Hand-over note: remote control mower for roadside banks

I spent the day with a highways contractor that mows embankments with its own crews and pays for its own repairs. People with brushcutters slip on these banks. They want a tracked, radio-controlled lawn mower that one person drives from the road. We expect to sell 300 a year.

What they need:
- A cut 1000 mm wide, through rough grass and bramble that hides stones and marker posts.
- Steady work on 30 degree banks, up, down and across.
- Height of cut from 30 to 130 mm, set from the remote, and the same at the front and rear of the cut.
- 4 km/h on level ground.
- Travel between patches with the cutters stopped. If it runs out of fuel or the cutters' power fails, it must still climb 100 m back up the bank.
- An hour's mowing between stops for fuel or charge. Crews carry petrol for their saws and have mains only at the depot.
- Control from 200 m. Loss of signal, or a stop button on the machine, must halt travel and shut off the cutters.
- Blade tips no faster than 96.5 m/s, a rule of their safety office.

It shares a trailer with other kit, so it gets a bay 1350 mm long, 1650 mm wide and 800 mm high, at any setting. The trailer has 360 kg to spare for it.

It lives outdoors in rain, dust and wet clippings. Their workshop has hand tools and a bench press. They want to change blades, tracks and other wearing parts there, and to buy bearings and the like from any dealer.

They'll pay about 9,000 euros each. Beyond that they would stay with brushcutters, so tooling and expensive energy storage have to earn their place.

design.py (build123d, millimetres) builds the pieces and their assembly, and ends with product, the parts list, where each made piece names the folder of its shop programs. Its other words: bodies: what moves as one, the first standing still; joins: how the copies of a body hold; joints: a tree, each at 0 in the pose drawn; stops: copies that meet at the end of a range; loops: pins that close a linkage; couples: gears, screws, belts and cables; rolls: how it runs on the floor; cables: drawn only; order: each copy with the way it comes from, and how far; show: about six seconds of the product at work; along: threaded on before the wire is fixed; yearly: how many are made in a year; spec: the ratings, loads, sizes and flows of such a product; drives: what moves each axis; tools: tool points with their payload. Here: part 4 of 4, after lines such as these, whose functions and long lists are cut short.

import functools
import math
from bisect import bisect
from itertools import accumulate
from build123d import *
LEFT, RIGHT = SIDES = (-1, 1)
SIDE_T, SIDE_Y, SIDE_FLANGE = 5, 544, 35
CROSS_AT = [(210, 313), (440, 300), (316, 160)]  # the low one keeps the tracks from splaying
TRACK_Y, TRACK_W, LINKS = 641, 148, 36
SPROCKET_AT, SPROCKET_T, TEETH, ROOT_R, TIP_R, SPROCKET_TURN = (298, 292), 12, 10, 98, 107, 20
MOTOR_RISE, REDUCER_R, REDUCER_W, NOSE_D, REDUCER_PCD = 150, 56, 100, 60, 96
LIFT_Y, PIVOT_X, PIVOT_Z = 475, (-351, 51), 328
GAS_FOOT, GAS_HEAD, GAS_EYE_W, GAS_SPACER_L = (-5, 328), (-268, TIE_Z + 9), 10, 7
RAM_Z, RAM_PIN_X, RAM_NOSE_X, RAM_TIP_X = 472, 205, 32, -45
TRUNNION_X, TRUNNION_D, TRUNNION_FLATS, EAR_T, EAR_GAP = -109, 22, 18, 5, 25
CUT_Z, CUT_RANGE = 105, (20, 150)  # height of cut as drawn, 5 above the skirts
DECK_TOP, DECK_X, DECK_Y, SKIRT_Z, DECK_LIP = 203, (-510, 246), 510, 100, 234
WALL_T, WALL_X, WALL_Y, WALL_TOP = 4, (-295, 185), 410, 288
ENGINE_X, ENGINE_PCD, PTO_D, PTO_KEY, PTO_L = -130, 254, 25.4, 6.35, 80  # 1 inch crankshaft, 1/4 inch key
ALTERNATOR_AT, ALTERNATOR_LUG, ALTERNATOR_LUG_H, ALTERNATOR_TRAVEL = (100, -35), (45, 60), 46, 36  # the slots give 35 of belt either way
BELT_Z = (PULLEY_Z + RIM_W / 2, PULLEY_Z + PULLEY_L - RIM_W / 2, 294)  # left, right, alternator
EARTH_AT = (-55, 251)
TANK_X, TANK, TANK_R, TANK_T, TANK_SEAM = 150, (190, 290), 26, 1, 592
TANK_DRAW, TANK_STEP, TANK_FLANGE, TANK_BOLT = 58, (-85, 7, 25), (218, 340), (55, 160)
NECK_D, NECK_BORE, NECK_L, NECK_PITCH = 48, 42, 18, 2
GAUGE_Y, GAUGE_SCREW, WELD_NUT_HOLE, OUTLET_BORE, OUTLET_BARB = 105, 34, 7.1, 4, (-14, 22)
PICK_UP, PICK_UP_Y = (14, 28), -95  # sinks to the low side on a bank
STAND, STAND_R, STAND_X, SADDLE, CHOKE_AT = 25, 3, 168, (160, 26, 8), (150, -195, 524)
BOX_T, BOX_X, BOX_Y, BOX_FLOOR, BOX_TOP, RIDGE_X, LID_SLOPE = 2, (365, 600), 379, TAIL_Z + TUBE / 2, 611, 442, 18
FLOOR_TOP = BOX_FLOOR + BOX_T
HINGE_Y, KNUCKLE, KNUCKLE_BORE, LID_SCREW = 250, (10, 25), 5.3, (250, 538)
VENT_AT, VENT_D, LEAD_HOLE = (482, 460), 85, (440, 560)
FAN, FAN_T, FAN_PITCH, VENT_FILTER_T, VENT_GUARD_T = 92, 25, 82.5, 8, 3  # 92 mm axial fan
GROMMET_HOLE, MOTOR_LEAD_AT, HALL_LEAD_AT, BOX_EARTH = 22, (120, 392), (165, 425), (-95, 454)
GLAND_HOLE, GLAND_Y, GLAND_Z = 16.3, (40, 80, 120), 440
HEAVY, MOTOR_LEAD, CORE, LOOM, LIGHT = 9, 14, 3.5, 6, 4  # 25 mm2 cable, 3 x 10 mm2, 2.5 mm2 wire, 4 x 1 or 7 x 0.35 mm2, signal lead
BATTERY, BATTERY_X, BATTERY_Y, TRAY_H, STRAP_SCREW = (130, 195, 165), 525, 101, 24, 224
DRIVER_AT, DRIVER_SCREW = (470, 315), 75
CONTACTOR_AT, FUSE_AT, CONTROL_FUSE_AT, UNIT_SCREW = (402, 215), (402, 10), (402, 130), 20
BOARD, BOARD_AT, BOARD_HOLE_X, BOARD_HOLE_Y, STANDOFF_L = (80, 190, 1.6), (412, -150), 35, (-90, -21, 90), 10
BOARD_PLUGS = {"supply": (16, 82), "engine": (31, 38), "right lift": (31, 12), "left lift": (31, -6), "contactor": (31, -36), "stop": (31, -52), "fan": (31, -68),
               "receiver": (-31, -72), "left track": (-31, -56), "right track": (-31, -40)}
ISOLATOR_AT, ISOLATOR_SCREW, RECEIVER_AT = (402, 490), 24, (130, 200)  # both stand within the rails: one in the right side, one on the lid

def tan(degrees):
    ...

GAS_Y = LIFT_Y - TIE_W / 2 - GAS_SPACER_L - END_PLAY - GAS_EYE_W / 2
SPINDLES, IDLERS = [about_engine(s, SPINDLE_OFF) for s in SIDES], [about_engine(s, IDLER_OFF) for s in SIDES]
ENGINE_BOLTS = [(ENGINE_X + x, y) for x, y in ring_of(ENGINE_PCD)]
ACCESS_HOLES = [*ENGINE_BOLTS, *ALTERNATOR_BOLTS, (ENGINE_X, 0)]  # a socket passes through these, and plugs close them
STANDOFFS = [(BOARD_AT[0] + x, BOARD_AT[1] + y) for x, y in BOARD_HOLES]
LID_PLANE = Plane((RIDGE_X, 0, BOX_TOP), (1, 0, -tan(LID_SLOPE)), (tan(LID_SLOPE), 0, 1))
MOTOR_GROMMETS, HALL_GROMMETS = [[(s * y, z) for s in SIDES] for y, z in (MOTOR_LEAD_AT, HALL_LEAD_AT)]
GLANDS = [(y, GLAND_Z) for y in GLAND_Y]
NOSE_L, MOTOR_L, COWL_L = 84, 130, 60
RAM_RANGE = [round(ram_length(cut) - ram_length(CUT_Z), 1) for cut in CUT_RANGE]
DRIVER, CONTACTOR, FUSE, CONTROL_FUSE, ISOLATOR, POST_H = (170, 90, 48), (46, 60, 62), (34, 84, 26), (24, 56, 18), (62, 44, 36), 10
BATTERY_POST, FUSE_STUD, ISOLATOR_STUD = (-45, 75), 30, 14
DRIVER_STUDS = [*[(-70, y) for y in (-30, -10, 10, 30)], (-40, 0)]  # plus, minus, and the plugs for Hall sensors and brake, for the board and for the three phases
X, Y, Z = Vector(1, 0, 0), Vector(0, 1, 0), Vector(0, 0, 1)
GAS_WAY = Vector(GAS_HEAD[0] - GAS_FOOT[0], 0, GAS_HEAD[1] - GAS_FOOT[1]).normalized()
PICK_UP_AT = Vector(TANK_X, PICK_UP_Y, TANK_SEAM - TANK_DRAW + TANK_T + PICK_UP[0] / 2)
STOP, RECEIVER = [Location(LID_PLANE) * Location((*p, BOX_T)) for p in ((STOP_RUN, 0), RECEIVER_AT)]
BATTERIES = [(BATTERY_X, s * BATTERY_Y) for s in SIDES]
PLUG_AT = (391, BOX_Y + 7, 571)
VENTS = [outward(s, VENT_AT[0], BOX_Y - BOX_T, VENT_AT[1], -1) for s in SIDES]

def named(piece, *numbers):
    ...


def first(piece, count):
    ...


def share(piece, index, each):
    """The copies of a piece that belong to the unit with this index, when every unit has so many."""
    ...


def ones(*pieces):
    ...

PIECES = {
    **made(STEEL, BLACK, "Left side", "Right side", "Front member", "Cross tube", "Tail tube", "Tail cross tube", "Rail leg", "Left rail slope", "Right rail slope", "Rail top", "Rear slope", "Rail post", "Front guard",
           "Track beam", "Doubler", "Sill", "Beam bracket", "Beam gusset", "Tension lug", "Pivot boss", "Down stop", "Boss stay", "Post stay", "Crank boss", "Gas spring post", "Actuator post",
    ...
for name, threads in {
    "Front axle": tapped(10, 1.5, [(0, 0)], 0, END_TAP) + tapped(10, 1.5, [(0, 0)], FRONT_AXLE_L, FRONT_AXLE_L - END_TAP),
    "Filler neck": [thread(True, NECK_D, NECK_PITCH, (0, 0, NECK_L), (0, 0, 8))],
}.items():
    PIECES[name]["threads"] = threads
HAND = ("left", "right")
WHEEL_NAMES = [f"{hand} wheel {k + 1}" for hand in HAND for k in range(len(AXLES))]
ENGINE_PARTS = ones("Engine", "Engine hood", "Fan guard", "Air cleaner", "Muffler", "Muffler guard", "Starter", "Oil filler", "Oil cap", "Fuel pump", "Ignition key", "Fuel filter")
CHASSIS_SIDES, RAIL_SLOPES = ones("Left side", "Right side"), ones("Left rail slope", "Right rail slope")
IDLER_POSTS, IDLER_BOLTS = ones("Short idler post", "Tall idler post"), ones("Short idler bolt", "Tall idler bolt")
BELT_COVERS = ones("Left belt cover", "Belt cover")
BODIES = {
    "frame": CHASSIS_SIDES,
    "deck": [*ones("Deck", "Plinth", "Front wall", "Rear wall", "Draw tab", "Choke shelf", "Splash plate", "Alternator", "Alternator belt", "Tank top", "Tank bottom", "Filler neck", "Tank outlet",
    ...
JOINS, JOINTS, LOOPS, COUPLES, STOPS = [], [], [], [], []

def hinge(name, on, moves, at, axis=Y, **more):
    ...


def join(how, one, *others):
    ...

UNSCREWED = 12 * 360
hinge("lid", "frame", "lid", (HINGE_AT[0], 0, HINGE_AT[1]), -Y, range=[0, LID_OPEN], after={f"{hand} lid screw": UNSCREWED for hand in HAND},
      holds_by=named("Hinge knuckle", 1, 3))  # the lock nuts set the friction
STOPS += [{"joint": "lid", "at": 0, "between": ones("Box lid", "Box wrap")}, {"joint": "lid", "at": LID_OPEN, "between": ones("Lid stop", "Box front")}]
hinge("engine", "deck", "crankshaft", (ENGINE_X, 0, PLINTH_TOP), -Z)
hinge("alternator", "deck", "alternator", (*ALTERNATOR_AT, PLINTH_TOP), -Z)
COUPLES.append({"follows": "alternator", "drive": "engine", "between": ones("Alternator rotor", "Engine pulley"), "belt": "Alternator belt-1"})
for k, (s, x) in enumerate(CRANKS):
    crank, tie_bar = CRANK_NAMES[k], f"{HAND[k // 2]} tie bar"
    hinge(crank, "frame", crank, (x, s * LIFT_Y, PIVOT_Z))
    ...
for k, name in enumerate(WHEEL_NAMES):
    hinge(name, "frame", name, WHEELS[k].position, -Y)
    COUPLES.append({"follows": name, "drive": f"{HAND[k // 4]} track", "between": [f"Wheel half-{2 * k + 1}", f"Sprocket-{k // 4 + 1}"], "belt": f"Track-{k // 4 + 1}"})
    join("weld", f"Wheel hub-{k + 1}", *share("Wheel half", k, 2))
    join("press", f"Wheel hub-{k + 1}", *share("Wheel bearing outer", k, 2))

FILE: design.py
for k, (s, hand) in enumerate(zip(SIDES, HAND)):
    n, y = k + 1, s * LIFT_Y
    mine = lambda *pieces, each=1: [c for piece in pieces for c in share(piece, k, each)]
    BODIES |= {
        f"{hand} sprocket": mine("Reducer shaft", "Sprocket", "Drive hub", "End washer", "End bolt") + mine("Hub bolt", each=4),
        f"{hand} tie bar": mine("Tie bar", "Gas spring bolt", "Gas spring nut") + mine("Trunnion ear", "Tie pin", "Split pin", "Gas spring spacer", each=2) + share("Pin washer", k + 2, 2),
        f"{hand} trunnion": mine("Trunnion"),
        f"{hand} actuator": mine("Actuator"),
        f"{hand} push rod": mine("Actuator rod", "Push rod", "Lift spring", "Rebound spring", "Spring washer", "Spring nut"),
        f"{hand} gas spring": mine("Gas spring"),
        f"{hand} gas rod": mine("Gas spring rod"),
        f"{hand} idler": mine("Idler pulley"),
        f"{hand} lid screw": named("Box screw", n + 2),
        f"{hand} cutter": mine("Spindle", "Spindle sleeve", "Pulley spacer", "Wrap cup", "Spindle pulley", "Blade carrier") + mine("Spindle bearing inner", "Key", "Blade bush", "Blade bolt", "Blade washer", "Blade nut", each=2)
        + named("Drive hub", n + 2) + share("Hub bolt", k + 2, 4) + named("End washer", n + 2, n + 4) + named("End bolt", n + 2, n + 4),
    }
    hinge(f"{hand} track", "frame", f"{hand} sprocket", (SPROCKET_AT[0], s * TRACK_Y, SPROCKET_AT[1]), -Y)
    hinge(f"{hand} actuator", "frame", f"{hand} actuator", (RAM_PIN_X, y, RAM_Z))
    hinge(f"{hand} trunnion", f"{hand} tie bar", f"{hand} trunnion", (TRUNNION_X, y, RAM_Z))
    hinge(f"{hand} gas spring", "frame", f"{hand} gas spring", (GAS_FOOT[0], s * GAS_Y, GAS_FOOT[1]))
    hinge(f"{hand} cutter", "deck", f"{hand} cutter", (*SPINDLES[k], DECK_TOP), -Z)
    hinge(f"{hand} idler", "deck", f"{hand} idler", (*IDLERS[k], BELT_Z[k]), -Z)
    JOINTS += [{"name": f"{hand} lift", "type": "slide", "on": f"{hand} actuator", "moves": f"{hand} push rod", "at": [RAM_NOSE_X, y, RAM_Z], "axis": list(-X), "range": RAM_RANGE},
               {"name": f"{hand} gas rod", "type": "slide", "on": f"{hand} gas spring", "moves": f"{hand} gas rod", "at": [GAS_FOOT[0], s * GAS_Y, GAS_FOOT[1]], "axis": list(GAS_WAY)},
               {"name": f"{hand} lid screw", "type": "screw", "on": "frame", "moves": f"{hand} lid screw", "at": [BOX_X[1], s * LID_SCREW[0], LID_SCREW[1]], "axis": list(X),
                "pitch": 1, "range": [0, UNSCREWED], "comes_out": True}]
    LOOPS += [*[{"between": [f"{hand} push rod", f"{hand} trunnion"], "at": [TRUNNION_X + f * TRUNNION_FLATS / 2, y, RAM_Z], "axis": list(X)} for f in SIDES],
              {"between": [f"{hand} gas rod", f"{hand} tie bar"], "at": [GAS_HEAD[0], s * GAS_Y, GAS_HEAD[1]], "axis": list(Y)}]
    STOPS += [{"joint": f"{hand} lift", "at": end, "between": mine("Actuator rod", "Actuator")} for end in RAM_RANGE]
    COUPLES += [{"follows": f"{hand} {what}", "drive": "engine", "between": [f"{pulley}-{n}", "Engine pulley-1"], "belt": f"Cutter belt-{n}"} for what, pulley in (("cutter", "Spindle pulley"), ("idler", "Idler pulley"))]
    # MIG welds, stitched along the doublers and the sills, and run through along the box's seams; the knuckles are tacked with their bolts in; the tank is seam welded inside its bolt holes
    webs = mine("Sill", "Beam gusset") + mine("Beam bracket", each=3)
    join("weld", CHASSIS_SIDES[k], "Front member-1", *first("Cross tube", len(CROSS_AT)), *webs, *mine("Gas spring post", "Post stay"))
    join("weld", f"Gas spring post-{n}", f"Post stay-{n}")
    join("weld", f"Sill-{n}", *webs[1:])
    join("weld", f"Track beam-{n}", *mine("Doubler", each=4), *webs)
    join("weld", f"Tail tube-{n}", "Cross tube-2", "Tail cross tube-1", f"Rail post-{n}")
    join("weld", f"Rail leg-{n}", "Front member-1", "Front guard-1", RAIL_SLOPES[k])
    join("weld", f"Rail top-{n}", RAIL_SLOPES[k], f"Rear slope-{n}")
    join("weld", f"Rail post-{n}", f"Rear slope-{n}")
    join("weld", f"Actuator post-{n}", "Cross tube-1")
    join("weld", f"Hinge knuckle-{n}", "Box front-1")
    join("weld", f"Hinge knuckle-{n + 2}", "Box lid-1")
    join("weld", f"Tie bar-{n}", *mine("Trunnion ear", each=2))
    join("weld", f"Tank post-{n}", "Plinth-1", f"Tank saddle-{n}")
    join("weld", f"Gauge nut-{n}", "Tank top-1")
    join("glue", f"Battery pad-{n}", "Battery strap-1")
    join("press", f"Spindle housing-{n}", *mine("Spindle bearing outer", each=2))
    join("press", f"Spindle-{n}", *mine("Spindle bearing inner", each=2))
    join("glue", f"Actuator plug-{n}", "Box wrap-1")
join("weld", "Box front-1", "Box wrap-1", "Cross tube-2", *first("Battery tray", 2))
join("weld", "Box wrap-1", "Tail cross tube-1")
join("weld", "Seal ledge-1", "Box front-1", "Box wrap-1")
join("weld", "Lid stop-1", "Box lid-1")
join("weld", "Deck-1", *ones("Plinth", "Front wall", "Rear wall", "Draw tab"))
join("weld", "Plinth-1", *ones("Front wall", "Rear wall", "Splash plate"))
join("weld", "Choke shelf-1", "Tank post-1")
join("weld", "Tank top-1", *ones("Tank bottom", "Filler neck"))
join("weld", "Tank bottom-1", "Tank outlet-1")
# Clinch nuts and standoffs are held by the sheet that flows into their groove, which is not drawn
join("press", "Box front-1", *first("Standoff", len(STANDOFFS)), *named("Clinch nut", 1, 2))
join("press", "Box wrap-1", *named("Clinch nut", 3, 4))
join("glue", "Lid gasket-1", "Box lid-1")


def put(copies, way=None, travel=60, **more):
    copies = [copies] if isinstance(copies, str) else copies
    return {"put": copies, **({"from": list(way), "travel": travel} if way else {}), **more}


def steer(copies, *moves):
    return put(copies, path=[list(m) for m in moves])


def group(name, *steps):
    return {"group": name, "steps": list(steps)}


def each_side(steps_of):
    return [step for k, s in enumerate(SIDES) for step in steps_of(k, k + 1, Y * s)]


def beam_steps(k, n, out):
    cheeks = [(2 * k + f, out * way) for f, way in enumerate((1, -1))]
    return [group(f"beam {n}", put(f"Track beam-{n}"), *[step for c, way in cheeks for step in (put(share("Doubler", c, 2), way), put(f"Tension lug-{c + 1}", way))],
                  put(f"Sill-{n}", -out), put([*share("Beam bracket", k, 3), f"Beam gusset-{n}"], Z)), put(f"@beam {n}", out, 200)]


def rail_steps(k, n, out):
    return [group(f"rail {n}", put(f"Rail top-{n}"), put(f"Rear slope-{n}", X), put(f"Rail post-{n}", -Z), put(RAIL_SLOPES[k], -X), put(f"Rail leg-{n}", -Z)), put(f"@rail {n}", Z, 400)]


def wheel_steps(k):
    out, name = Y * SIDES[k // 4], WHEEL_NAMES[k]
    pair = lambda end: named("Wheel bearing outer", 2 * k + end) + named("Wheel bearing inner", 2 * k + end)
    steps = [group(name, put(f"Wheel hub-{k + 1}"), put(f"Wheel half-{2 * k + 1}", -out), put(f"Wheel half-{2 * k + 2}", out), put(pair(1), -out), put(f"Wheel sleeve-{k + 1}", out, 130),
                   put(pair(2), out), put(f"Wheel spacer-{2 * k + 1}", -out), put(f"Wheel spacer-{2 * k + 2}", out)), put(f"@{name}", -Z, 160)]
    if k % 4:
        return steps + [put(f"Axle bolt-{k - k // 4}", out, 200), put(f"Axle nut-{k - k // 4}", -out)]
    steps.append(put(f"Front axle-{k // 4 + 1}", out, 180))
    for c, way in ((k // 2 + 1, out), (k // 2 + 2, -out)):
        steps += [group(f"tensioner {c}", put(f"Tension angle-{c}"), put(f"Tension rod-{c}", X), put(f"Tension nut-{c}", X)), put(f"@tensioner {c}", -X, 220), put(f"Front axle bolt-{c}", way)]
    return steps


def drive_steps(k, n, out):
    return [steer([f"{piece}-{n}" for piece in ("Reducer", "Reducer shaft", "Drive motor", "Motor cowl")], -out * 330, -X * 5, Z * 500), put(share("Reducer bolt", k, 6), out),
            group(f"sprocket {n}", put(f"Sprocket-{n}"), put(f"Drive hub-{n}", out), put(share("Hub bolt", k, 4), out)), put(f"@sprocket {n}", out, 120),
            put(f"End washer-{n}", out), put(f"End bolt-{n}", out)]


def spindle_steps(k, n, out):
    pair = lambda end: named("Spindle bearing outer", 2 * k + end) + named("Spindle bearing inner", 2 * k + end)
    ahead = X * out.Y
    return [group(f"spindle {n}", put(f"Spindle housing-{n}"), put(pair(1), -Z), put(f"Spindle sleeve-{n}", Z, 90), put(pair(2), Z), put(f"Spindle-{n}", -Z, 140), put(f"Pulley spacer-{n}", Z),
                  put(f"Key-{2 * n}", X)), put(f"@spindle {n}", Z, 220), put(share("Housing bolt", k, 4), -Z), put(f"Wrap cup-{n}", -Z, 100), put(f"Key-{2 * n - 1}", X),
            put(f"Spindle pulley-{n}", Z, 100), put(f"End washer-{n + 4}", Z), put(f"End bolt-{n + 4}", Z),
            group(f"slider {n}", put(f"Idler slider-{n}"), put(f"Draw bolt-{n}", -ahead, 100)), steer(f"@slider {n}", -ahead * 46, Z * 130), put(f"Draw nut-{n}", ahead),
            put(IDLER_BOLTS[k], -Z, 120), put(IDLER_POSTS[k], Z, 130), put([f"Idler race-{n}", f"Idler pulley-{n}"], Z, 100), put(f"Idler nut-{n}", Z),
            put(f"Cover stud-{n}", -Z, 160), put(f"Stud nut-{n}", Z, 160), put(f"Stud nut-{n + 2}", Z, 80)]


def cutter_steps(k, n, out):
    return [put(f"Cutter belt-{n}", in_place="wound"),
            group(f"cutter {n}", put(f"Blade carrier-{n}"), put(f"Drive hub-{n + 2}", Z), put(share("Hub bolt", k + 2, 4), Z), put(share("Blade", k, 2), -Z), put(share("Blade bush", k, 2), -Z),
                  put(share("Blade bolt", k, 2), -Z), put(share("Blade washer", k, 2), Z), put(share("Blade nut", k, 2), Z)), put(f"@cutter {n}", -Z, 80), put(f"End washer-{n + 2}", -Z), put(f"End bolt-{n + 2}", -Z),
            steer(BELT_COVERS[k], Z * 55, -X * 750), put(f"Cover nut-{n}", Z),
            put(f"Flap-{n}", X * out.Y), put(f"Flap strip-{n}", X * out.Y), put(share("Flap bolt", k, 5), X * out.Y), put(share("Flap nut", k, 5), X * -out.Y, 18)]


def lift_steps(k, n, out):
    steps, clip_way = [], X * out.Y
    for c in (2 * k + 1, 2 * k + 2):
        steps += [group(f"crank {c}", put(f"Lift crank-{c}"), put(share("Crank boss", c - 1, 2), -out), put(share("Long bush", c - 1, 2), -out), put(f"Short bush-{c}", out)), put(f"@crank {c}", Z, 400),
                  put(f"Pivot pin-{c}", out, 250), steer(f"Pin washer-{c}", -out * 15, Z * 400), put(f"Pin clip-{c}", clip_way, 30),
                  put(f"Hanger washer-{2 * c - 1}", Z, 400), steer(f"Hanger pin-{c}", -out * 30, Z * 400), steer(f"Hanger washer-{2 * c}", out * 10, Z * 400), put(f"Pin clip-{c + 4}", -clip_way, 30)]
    return steps + [
        steer([f"Gas spring-{n}", f"Gas spring rod-{n}"], -out * 20, Z * 60, out * 25, Z * 400), put(f"Eye clip-{n + 2}", -clip_way, 25),
        group(f"tie bar {n}", put(f"Tie bar-{n}"), put(share("Trunnion ear", k, 2), Z), put(f"Trunnion-{n}", out),
              group(f"actuator {n}", put([f"Actuator-{n}", f"Actuator rod-{n}"]), put(f"Push rod-{n}", -X), put(f"Lift spring-{n}", -X, 150)), put(f"@actuator {n}", X, 280),
              put(f"Rebound spring-{n}", -X, 100), put(f"Spring washer-{n}", -X), put(f"Spring nut-{n}", -X)),
        put(f"@tie bar {n}", Z, 300), put(share("Pin washer", k + 2, 2), out), put(share("Tie pin", k, 2), out, 100), put(share("Split pin", k, 2), Z, 60),
        put(share("Gas spring spacer", k, 2), Z, 300), put(f"Gas spring bolt-{n}", out, 120), put(f"Gas spring nut-{n}", -out, 30),
        steer(f"Eye pin-{n}", -out * 140, Z * 400), put(f"Eye washer-{n}", out, 20), put(f"Eye clip-{n}", -clip_way, 25)]


# The endless belts and tracks are not wound: they are laid over their wheels with the tensioners backed off, whose nuts are tightened last
# The deck stays on its trestles and the frame is lowered over it; the move is listed the other way round
ORDER = [
    put("Left side-1"), put(["Front member-1", *first("Cross tube", len(CROSS_AT))], Y), put("Right side-1", Y),
    *each_side(lambda k, n, out: [put([*share("Pivot boss", k, 2), *share("Down stop", k, 2), f"Gas spring post-{n}"], -out), put([*share("Boss stay", k, 2), f"Post stay-{n}"], -out, 120),
                                  put(f"Actuator post-{n}", Z, 200), put(f"Tail tube-{n}", X)]),
    put("Tail cross tube-1", X), *each_side(beam_steps),
    group("box", put("Box front-1"), put(first("Battery tray", 2), Z), put(first("Standoff", len(STANDOFFS)), -Z), put(named("Clinch nut", 1, 2), -Z), put(first("Hinge knuckle", 2), -X),
          put("Box wrap-1", X, 260), put(named("Clinch nut", 3, 4), -X), put("Seal ledge-1", Z, 100)),
    put("@box", Z, 300), *each_side(rail_steps), put("Front guard-1", -X),
    *[step for k in range(len(WHEEL_NAMES)) for step in wheel_steps(k)], *each_side(drive_steps),
    group("deck", put("Deck-1"), put("Draw tab-1", Z), put("Plinth-1", Z), put("Front wall-1", Z, 150), put("Rear wall-1", Z, 150), put(first("Deck hanger", 4), Z),
          put(first("Tank post", 2), Z, 150), put(first("Tank saddle", 2), Z), put("Choke shelf-1", -Y), put("Splash plate-1", Z),
          put("Earth bolt-1", -X), steer("Earth nut-1", X * 60, -Y * 150, Z * 120), *each_side(spindle_steps),
          group("engine", put([*ENGINE_PARTS, "Crankshaft-1"]), put("Engine pulley-1", -Z, 90), put("Crankshaft washer-1", -Z), put("Crankshaft bolt-1", -Z)),
          put("@engine", Z, 400), put(first("Engine bolt", 4), -Z, 250),
          steer(ones("Alternator", "Alternator rotor"), Z * 40, Z * 300), put(first("Alternator bolt", 2), -Z, 250), put(first("Alternator nut", 2), Z, 80),
          put("Alternator belt-1", in_place="wound"), put(first("Blanking plug", len(ACCESS_HOLES)), -Z, 20), *each_side(cutter_steps),
          put("Choke pull-1", Z), put("Choke nut-1", -Z, 40)),
    steer("@deck", -X * 46, -Z * 650), *each_side(lift_steps), put(first("Track", 2), in_place="wound"),
    group("tank", put("Tank bottom-1"), put("Tank outlet-1", -Z), group("tank top", put("Tank top-1"), put("Filler neck-1", Z), put(first("Gauge nut", 2), -Z)), put("@tank top", Z),
          steer("Fuel pick-up-1", Z * 40, Y * (PICK_UP[1] / 2 - PICK_UP_Y), Z * 120), put("Fuel gauge-1", Z, 110), put(first("Gauge screw", 2), Z), put("Fuel cap-1", Z)),
    put(first("Tank mount", 4), Z), put("@tank", Z, 200), put(first("Tank washer", 4), Z), put(first("Tank bolt", 4), Z),
    *each_side(lambda k, n, out: [steer(f"Motor controller-{n}", Z * 60, X * 10 - out * 15, Z * 260)]),
    steer(ones("Contactor", "Main fuse", "Control fuse", "Control board"), Z * 60, X * 25, Z * 260), put(first("Unit screw", 10), -Z), steer(first("Board screw", len(STANDOFFS)), Z * 60, X * 25, Z * 260),
    *each_side(lambda k, n, out: [steer(f"Vent filter-{n}", -out * 30, Z * 250)]), steer("Box fan-1", Y * 30, Z * 250), put("Vent guard-1", Z, 250), put(first("Fan screw", 4), -Y), put(first("Vent screw", 4), Y),
    *each_side(lambda k, n, out: [steer(share("Vent nut", k, 4), -out * 30, Z * 250), put(f"Lift lead grommet-{n}", out, 30), put(f"Actuator plug-{n}", out)]),
    put([*first("Motor lead grommet", 2), *first("Hall lead grommet", 2)], -X, 15), put(first("Cable gland", 3), -X, 30), put(first("Gland nut", 3), X, 30),
    put("Earth bolt-2", -X), put("Earth nut-2", X, 30), steer("Isolator-1", -Y * 55, X * 15, Z * 250), put(named("Unit screw", 11, 12), Y),
    put("Battery-1", Z, 320), put("Battery-2", Z, 320), group("strap", put("Battery strap-1"), put(first("Battery pad", 2), -Z)), put("@strap", Z, 320), put(named("Box screw", 1, 2), Z),
    group("lid", put("Box lid-1"), put(named("Hinge knuckle", 3, 4), -X), put("Lid stop-1", Z), put("Lid gasket-1", -Z),
          put(ones("Stop collar", "Stop button"), LID_PLANE.z_dir), put("Radio receiver-1", LID_PLANE.z_dir), put(["Stop contacts-1", "Gland nut-4"], -LID_PLANE.z_dir)),
    put("@lid", Z, 150), *each_side(lambda k, n, out: [put(f"Hinge bolt-{n}", -out, 70), put(f"Hinge nut-{n}", out, 30)]), put(named("Box screw", 3, 4), X),
]


def cable(d, finish, *runs, bend=8):
    """Each run is a body and the corners that the cable rounds on it; from one run to the next it hangs free."""
    through = []
    for on, *corners in runs:
        points = [Vector(p) for p in corners]
        legs = [b - a for a, b in zip(points, points[1:])]
        ways = [leg.normalized() for leg in legs]
        reach = [0, *(tan(a.get_angle(b) / 2) for a, b in zip(ways, ways[1:])), 0]
        stations = [(points[0], ways[0])]
        for k in range(1, len(legs)):
            radius = min(bend * d, *(0.97 * legs[j].length / (reach[j] + reach[j + 1]) for j in (k - 1, k)))
            apex = points[k] + (ways[k] - ways[k - 1]).normalized() * radius * (math.hypot(1, reach[k]) - 1)
            stations += [(points[k] - ways[k - 1] * radius * reach[k], ways[k - 1]), (apex, (ways[k - 1] + ways[k]).normalized()), (points[k] + ways[k] * radius * reach[k], ways[k])]
        through += [[on, [round(v, 2) for v in p], [round(v, 4) for v in way]] for p, way in [*stations, (points[-1], ways[-1])]]
    return {"d": d, "finish": finish, "through": through}


def above(point, height):
    return Vector(point) + Z * height


def in_box(d, finish, *corners, bend=8):
    return cable(d, finish, ("frame", *corners), bend=bend)


RED_LEAD, BLACK_LEAD, ORANGE_LEAD = "#c0281e rubber", "black rubber", "#f0703c rubber"
POSTS = [Vector(x + BATTERY_POST[0], y + s * BATTERY_POST[1], FLOOR_TOP + BOX_T + BATTERY[2] + POST_H / 2) for x, y in BATTERIES for s in SIDES]
MINUS, PLUS = POSTS[0], POSTS[3]
FUSE_MAIN, FUSE_IN, FUSE_ENGINE = [Vector(FUSE_AT[0], FUSE_AT[1] + k * FUSE_STUD, FLOOR_TOP + FUSE[2] + POST_H) for k in (-1, 0, 1)]
CONTROL_OUT, CONTROL_IN = [Vector(CONTROL_FUSE_AT[0], CONTROL_FUSE_AT[1] + s * UNIT_SCREW, FLOOR_TOP + CONTROL_FUSE[2] + POST_H) for s in SIDES]
CONTACTOR_IN, CONTACTOR_OUT = [Vector(CONTACTOR_AT[0], CONTACTOR_AT[1] + s * UNIT_SCREW, FLOOR_TOP + CONTACTOR[2] + POST_H) for s in SIDES]
ISOLATOR_OUT, ISOLATOR_IN = [Vector(ISOLATOR_AT[0], BOX_Y - BOX_T - ISOLATOR[2] - POST_H, ISOLATOR_AT[1] + s * ISOLATOR_STUD) for s in SIDES]
DRIVER_PLUS, DRIVER_MINUS, DRIVER_HALL, DRIVER_SIGNAL, DRIVER_MOTOR = [[Vector(DRIVER_AT[0] + x, s * (DRIVER_AT[1] + y), FLOOR_TOP + DRIVER[2] + POST_H) for s in SIDES] for x, y in DRIVER_STUDS]
PLUGS = {name: Vector(BOARD_AT[0] + x, BOARD_AT[1] + y, BOX_FLOOR + STANDOFF_L + BOARD[2]) for name, (x, y) in BOARD_PLUGS.items()}
STOP_TERMINAL, COWL_Y = (STOP * Location((0, -20, -BOX_T - 30))).position, SIDE_Y - SIDE_T - REDUCER_W - MOTOR_L - COWL_L
RECEIVER_LEAD = [(RECEIVER * Location((0, y, -depth))).position for y, depth in ((40, 30), (0, 30), (0, 10))]
FAN_TERMINAL = (VENTS[0] * Location((0, 0, VENT_FILTER_T + FAN_T / 2))).position - Z * FAN / 2
SUPPLY_MINUS, SUPPLY_PLUS = [PLUGS["supply"] + X * s * 3.6 for s in SIDES]
EARTH_POINT, OUTLET = Vector(BOX_X[0] + 20, *BOX_EARTH), Vector(TANK_X, 0, TANK_SEAM - TANK_DRAW)

# Rails and their loads:
# 24 V engine, 125 A fuse: straight from the two batteries in series. The alternator charges them with 28 V, 55 A, and the starter draws 90 A, by one pair of 25 mm2 cables.
#   The isolator comes after this branch: turned off, it kills the board, which stops the engine, and the alternator never loses its batteries.
# 24 V switched, 150 A fuse, 190 A for seconds: through the isolator and the contactor, both 200 A, to the motor controllers. Each drives its track motor (60 A, 95 A peak)
#   by an orange 3 x 10 mm2 lead, and its brake (0.6 A) and Hall sensors by a lead of their own.
# 24 V control, 15 A fuse: from the isolator's side of the contactor to the board's XT60 plug, and back by the earth bolt. On the board a suppressor clamps it, and it has three branch fuses:
#   7.5 A for K1 and K2, which reverse both lift actuators (2.5 A each); 5 A for K3, which pulls the starter solenoid (2 A); 2 A for the converter, the box fan (0.1 A) and the safe rail.
# 24 V safe, 0.9 A: one contact of the stop button feeds it, and the other is the return of all five relay coils; the microcontroller reads both. It feeds the engine's fuel solenoid (0.3 A),
#   K4, which lifts the earth from the ignition, and K5, which closes the contactor (0.4 A). So either contact drops the contactor, sets the brakes, halts the lift and stops the engine.
# 5 V, 0.5 A: the board's converter feeds the microcontroller and the radio receiver. Each motor controller takes speed and direction from the board by a three-core lead.
# The engine lead ends at the starter's solenoid, and the engine's own harness takes it on to the ignition and the fuel solenoid, which shuts if the lead comes off.
# Lugs and their boots, plugs, hose clips and the ties beside each grommet are left out
CABLES = [
    in_box(HEAVY, RED_LEAD, POSTS[1] + Y * 5, POSTS[2] - Y * 5),
    in_box(HEAVY, RED_LEAD, PLUS - X * 5, (432, PLUS.Y, PLUS.Z), (432, FUSE_IN.Y, PLUS.Z), above(FUSE_IN, 70), FUSE_IN, bend=4),
    in_box(HEAVY, RED_LEAD, FUSE_MAIN, (FUSE_MAIN.X, FUSE_MAIN.Y, ISOLATOR_IN.Z), ISOLATOR_IN, bend=4),
    in_box(HEAVY, RED_LEAD, ISOLATOR_OUT, (CONTACTOR_IN.X, CONTACTOR_IN.Y, ISOLATOR_OUT.Z), CONTACTOR_IN, bend=4),
    in_box(HEAVY, RED_LEAD, above(CONTACTOR_OUT, -4) + Y * 5, DRIVER_PLUS[1] - Y * 5),
    in_box(HEAVY, RED_LEAD, above(CONTACTOR_OUT, -4) + X * 5, (453, CONTACTOR_OUT.Y, 390), (453, -250, 390), above(DRIVER_PLUS[0], -4) + X * 5, bend=4),
    in_box(HEAVY, BLACK_LEAD, MINUS - X * 5, (DRIVER_MINUS[0].X, MINUS.Y, MINUS.Z), above(DRIVER_MINUS[0], MINUS.Z - DRIVER_MINUS[0].Z), DRIVER_MINUS[0], bend=4),
    in_box(HEAVY, BLACK_LEAD, above(MINUS, 5), above(MINUS, 45), (462, 285, 539), (455, 285, 378), above(DRIVER_MINUS[1], -4) + X * 5, bend=4),
    in_box(6, BLACK_LEAD, MINUS + Vector(-3, 4, 1), (425, -158, 492), (420, BOX_EARTH[0], BOX_EARTH[1]), EARTH_POINT, bend=4),
    in_box(CORE, RED_LEAD, above(CONTACTOR_IN, -4) - Y * 5, above(CONTROL_IN, 40), CONTROL_IN),
    in_box(CORE, RED_LEAD, above(CONTROL_OUT, -5) + X * 5, (434, CONTROL_OUT.Y, 350), above(SUPPLY_PLUS, 45), SUPPLY_PLUS),
    in_box(CORE, BLACK_LEAD, EARTH_POINT + Vector(-3, 4, 0), (EARTH_POINT.X, SUPPLY_MINUS.Y, 440), above(SUPPLY_MINUS, 70), SUPPLY_MINUS),
    in_box(LIGHT, BLACK_LEAD, PLUGS["left track"], above(PLUGS["left track"], 70), (374, -230, 402), (374, DRIVER_SIGNAL[0].Y, 402), above(DRIVER_SIGNAL[0], -4) - X * 5),
    in_box(LIGHT, BLACK_LEAD, PLUGS["right track"], above(PLUGS["right track"], 38), (374, -150, 370), (374, DRIVER_SIGNAL[1].Y, 372), above(DRIVER_SIGNAL[1], -4) - X * 5),
    in_box(LIGHT, BLACK_LEAD, PLUGS["contactor"], above(PLUGS["contactor"], 34), (433, -160, 366), (433, -100, 366), (446, -70, 364), (446, CONTACTOR_AT[1], 362),
           (CONTACTOR_AT[0] + CONTACTOR[0] / 2, CONTACTOR_AT[1], 362)),
    cable(LIGHT, BLACK_LEAD, ("frame", PLUGS["stop"], above(PLUGS["stop"], 170), (402, -330, 590), (402, -260, 603)), ("lid", (402, -110, 604), (402, -60, 604), (445, -60, 598), (STOP_TERMINAL.X, -60, STOP_TERMINAL.Z), STOP_TERMINAL)),
    cable(LIGHT, BLACK_LEAD, ("frame", PLUGS["receiver"], above(PLUGS["receiver"], 240), (402, -20, 590), (402, 40, 603)), ("lid", (402, 190, 604), (402, 240, 604), (445, 240, 598), *RECEIVER_LEAD)),
    in_box(LIGHT, BLACK_LEAD, PLUGS["fan"], above(PLUGS["fan"], 95), (FAN_TERMINAL.X, -262, 410), above(FAN_TERMINAL, -26), FAN_TERMINAL),
    *[in_box(MOTOR_LEAD, ORANGE_LEAD, (268, s * (COWL_Y + 1), 410), (238, s * 170, 405), (262, s * 115, 335), (325, *MOTOR_GROMMETS[k]), (428, *MOTOR_GROMMETS[k]), (DRIVER_MOTOR[k].X, s * 215, 450),
             above(DRIVER_MOTOR[k], 70), DRIVER_MOTOR[k], bend=3) for k, s in enumerate(SIDES)],
    *[in_box(LOOM, BLACK_LEAD, (335, s * (COWL_Y + 1), HALL_LEAD_AT[1]), (335, *HALL_GROMMETS[k]), (390, *HALL_GROMMETS[k]), (390, DRIVER_HALL[k].Y, HALL_LEAD_AT[1]), DRIVER_HALL[k], bend=3)
      for k, s in enumerate(SIDES)],
    *[cable(7, BLACK_LEAD, (f"{hand} actuator", (RAM_PIN_X - 22, s * LIFT_Y, 520), (RAM_PIN_X, s * LIFT_Y, 520)),
            ("frame", (262, s * 458, 524), (300, s * 445, 531), (330, s * PLUG_AT[1], PLUG_AT[2]), (PLUG_AT[0] - 22, s * PLUG_AT[1], PLUG_AT[2])))
      for s, hand in zip(SIDES, HAND)],
    *[in_box(LIGHT, BLACK_LEAD, (PLUG_AT[0] + 22, s * PLUG_AT[1], PLUG_AT[2]), (LEAD_HOLE[0] - 12, s * 438, LEAD_HOLE[1] + 12), (LEAD_HOLE[0] + 22, s * 438, LEAD_HOLE[1] - 20), (LEAD_HOLE[0], s * 398, LEAD_HOLE[1]),
             (LEAD_HOLE[0], s * 330, LEAD_HOLE[1]), above(PLUGS[f"{hand} lift"], 220), PLUGS[f"{hand} lift"], bend=4) for s, hand in zip(SIDES, HAND)],
    cable(HEAVY, BLACK_LEAD, ("frame", FUSE_ENGINE, (FUSE_ENGINE.X, *GLANDS[0]), (300, *GLANDS[0]), (305, -115, GLAND_Z), (260, -105, GLAND_Z)),
          ("deck", (150, -55, 458), (80, -47, 455)), bend=3),
    cable(HEAVY, BLACK_LEAD, ("deck", (72, -39, 455), (72, 128, 455), (-24, 128, 455))),
    cable(HEAVY, BLACK_LEAD, ("frame", MINUS + Vector(0, 5, 1), (MINUS.X - 4, -110, 499), (446, -50, 492), (446, *GLANDS[1]), (300, *GLANDS[1]), (305, 196, GLAND_Z), (255, 180, GLAND_Z)), ("deck", (150, 115, 435), (-24, 128, 425)), bend=4),
    cable(HEAVY, BLACK_LEAD, ("deck", (ALTERNATOR_AT[0], ALTERNATOR_AT[1] + 61, 405), (ALTERNATOR_AT[0], 128, 405), (-24, 128, 413))),
    cable(LOOM, BLACK_LEAD, ("frame", PLUGS["engine"], above(PLUGS["engine"], 85), (440, 60, 417), (425, *GLANDS[2]), (318, *GLANDS[2]), (322, 200, 462), (260, 180, 460)), ("deck", (150, 120, 475), (-24, 128, 480)), bend=4),
    cable(5, BLACK_LEAD, ("deck", (WALL_X[0] + 20, *EARTH_AT), (-255, -65, 255), (-250, -90, 303), (ENGINE_BOLTS[2][0] - 8, ENGINE_BOLTS[2][1], 310))),
    # Fuel from the pick-up by the outlet, the filter and the pump to the carburettor; the oil drain hose; the choke cable
    cable(8, BLACK_LEAD, ("deck", PICK_UP_AT, PICK_UP_AT + Y * 30, above(OUTLET, 70) - Y * 50, above(OUTLET, 70), above(OUTLET, -OUTLET_BARB[0]))),
    cable(9, BLACK_LEAD, ("deck", above(OUTLET, -OUTLET_BARB[1]), above(OUTLET, -56), (115, -160, 478), (46, -152, 504)), bend=3),
    cable(9, BLACK_LEAD, ("deck", (-6, -152, 504), (-44, -160, 504), (-40, -172, 585), (-76, -172, 590))),
    cable(10, BLACK_LEAD, ("deck", (-110, -172, 565), (-168, -185, 510), (-195, -185, 432), (-290, -185, 430), (-369, -170, 456))),
    cable(13, BLACK_LEAD, ("deck", (-132, -144, 340), (-84, -182, 338), (-84, -176, 430), (-104, -167, 525))),
    cable(5, BLACK_LEAD, ("deck", (*CHOKE_AT[:2], 504), (*CHOKE_AT[:2], 470), (110, -192, 486), (68, -190, 530), (0, -190, 434), (-50, -185, 434), (-70, -160, 440))),
]

product = {
    "name": "Tracked remote-control mower, 1000 mm cut",
    "yearly": 300,
    "pieces": PIECES, "bodies": BODIES, "joins": JOINS, "joints": JOINTS, "loops": LOOPS, "couples": COUPLES, "stops": STOPS,
    "drives": [
        *[{"joint": f"{hand} track", "by": [f"Reducer-{k + 1}", f"Reducer shaft-{k + 1}"], "rated": 105, "peak": 160, "speed": 780, "brake": True}
          for k, hand in enumerate(HAND)],
        *[{"joint": f"{hand} lift", "by": [f"Actuator-{k + 1}", f"Actuator rod-{k + 1}"], "rated": 1500, "peak": 2000, "speed": 8, "brake": True}
          for k, hand in enumerate(HAND)],
        {"joint": "engine", "by": ones("Engine", "Crankshaft"), "rated": 35, "peak": 40, "speed": 21600},
    ],
    "tools": [{"on": "Deck-1", "at": [ENGINE_X, 0, CUT_Z], "payload_kg": 0}],
    "rolls": {"along": [-1, 0, 0], "wheels": [[WHEEL_NAMES[k], *share("Wheel half", k, 2)] for k in (1, 5)], "driven_by": WHEEL_NAMES[1]},  # all eight wheels roll on the tracks, which the sprockets drive
    "cables": CABLES,
    "order": ORDER,
    "show": [
        {"move": {"left lift": RAM_RANGE[1]}, "seconds": 0.8},
        {"move": {"left lift": -50, "engine": 720}, "seconds": 1.5},
        {"move": {"left track": 360, "right track": 360, "engine": 3600}, "seconds": 3, "steady": True},
        {"move": {"left lift": 0, "engine": 4320}, "seconds": 1},
    ],
    "spec": {
        "size": [1215, 1490, 760],
        "grams": 300000, "volts": 24, "watts": 2400, "hot": {"Muffler-1": 350},
        "work": [{"drive": "left lift", "by": "motor", "out": "left front crank", "travel": 79, "newtons": 10000, "rated": 1500}],  # 20 kg of wet clippings on top of the deck's own weight
        "loads": [{"joint": f"{hand} track", "newton_metres": 160} for hand in HAND],
        "flows": [{"of": "petrol", "bar": 0, "in": [TANK_X, 0, TANK_SEAM + TANK_DRAW + NECK_L / 2], "out": list(above(OUTLET, 2 - OUTLET_BARB[1])), "bore": OUTLET_BORE}],
    },
}
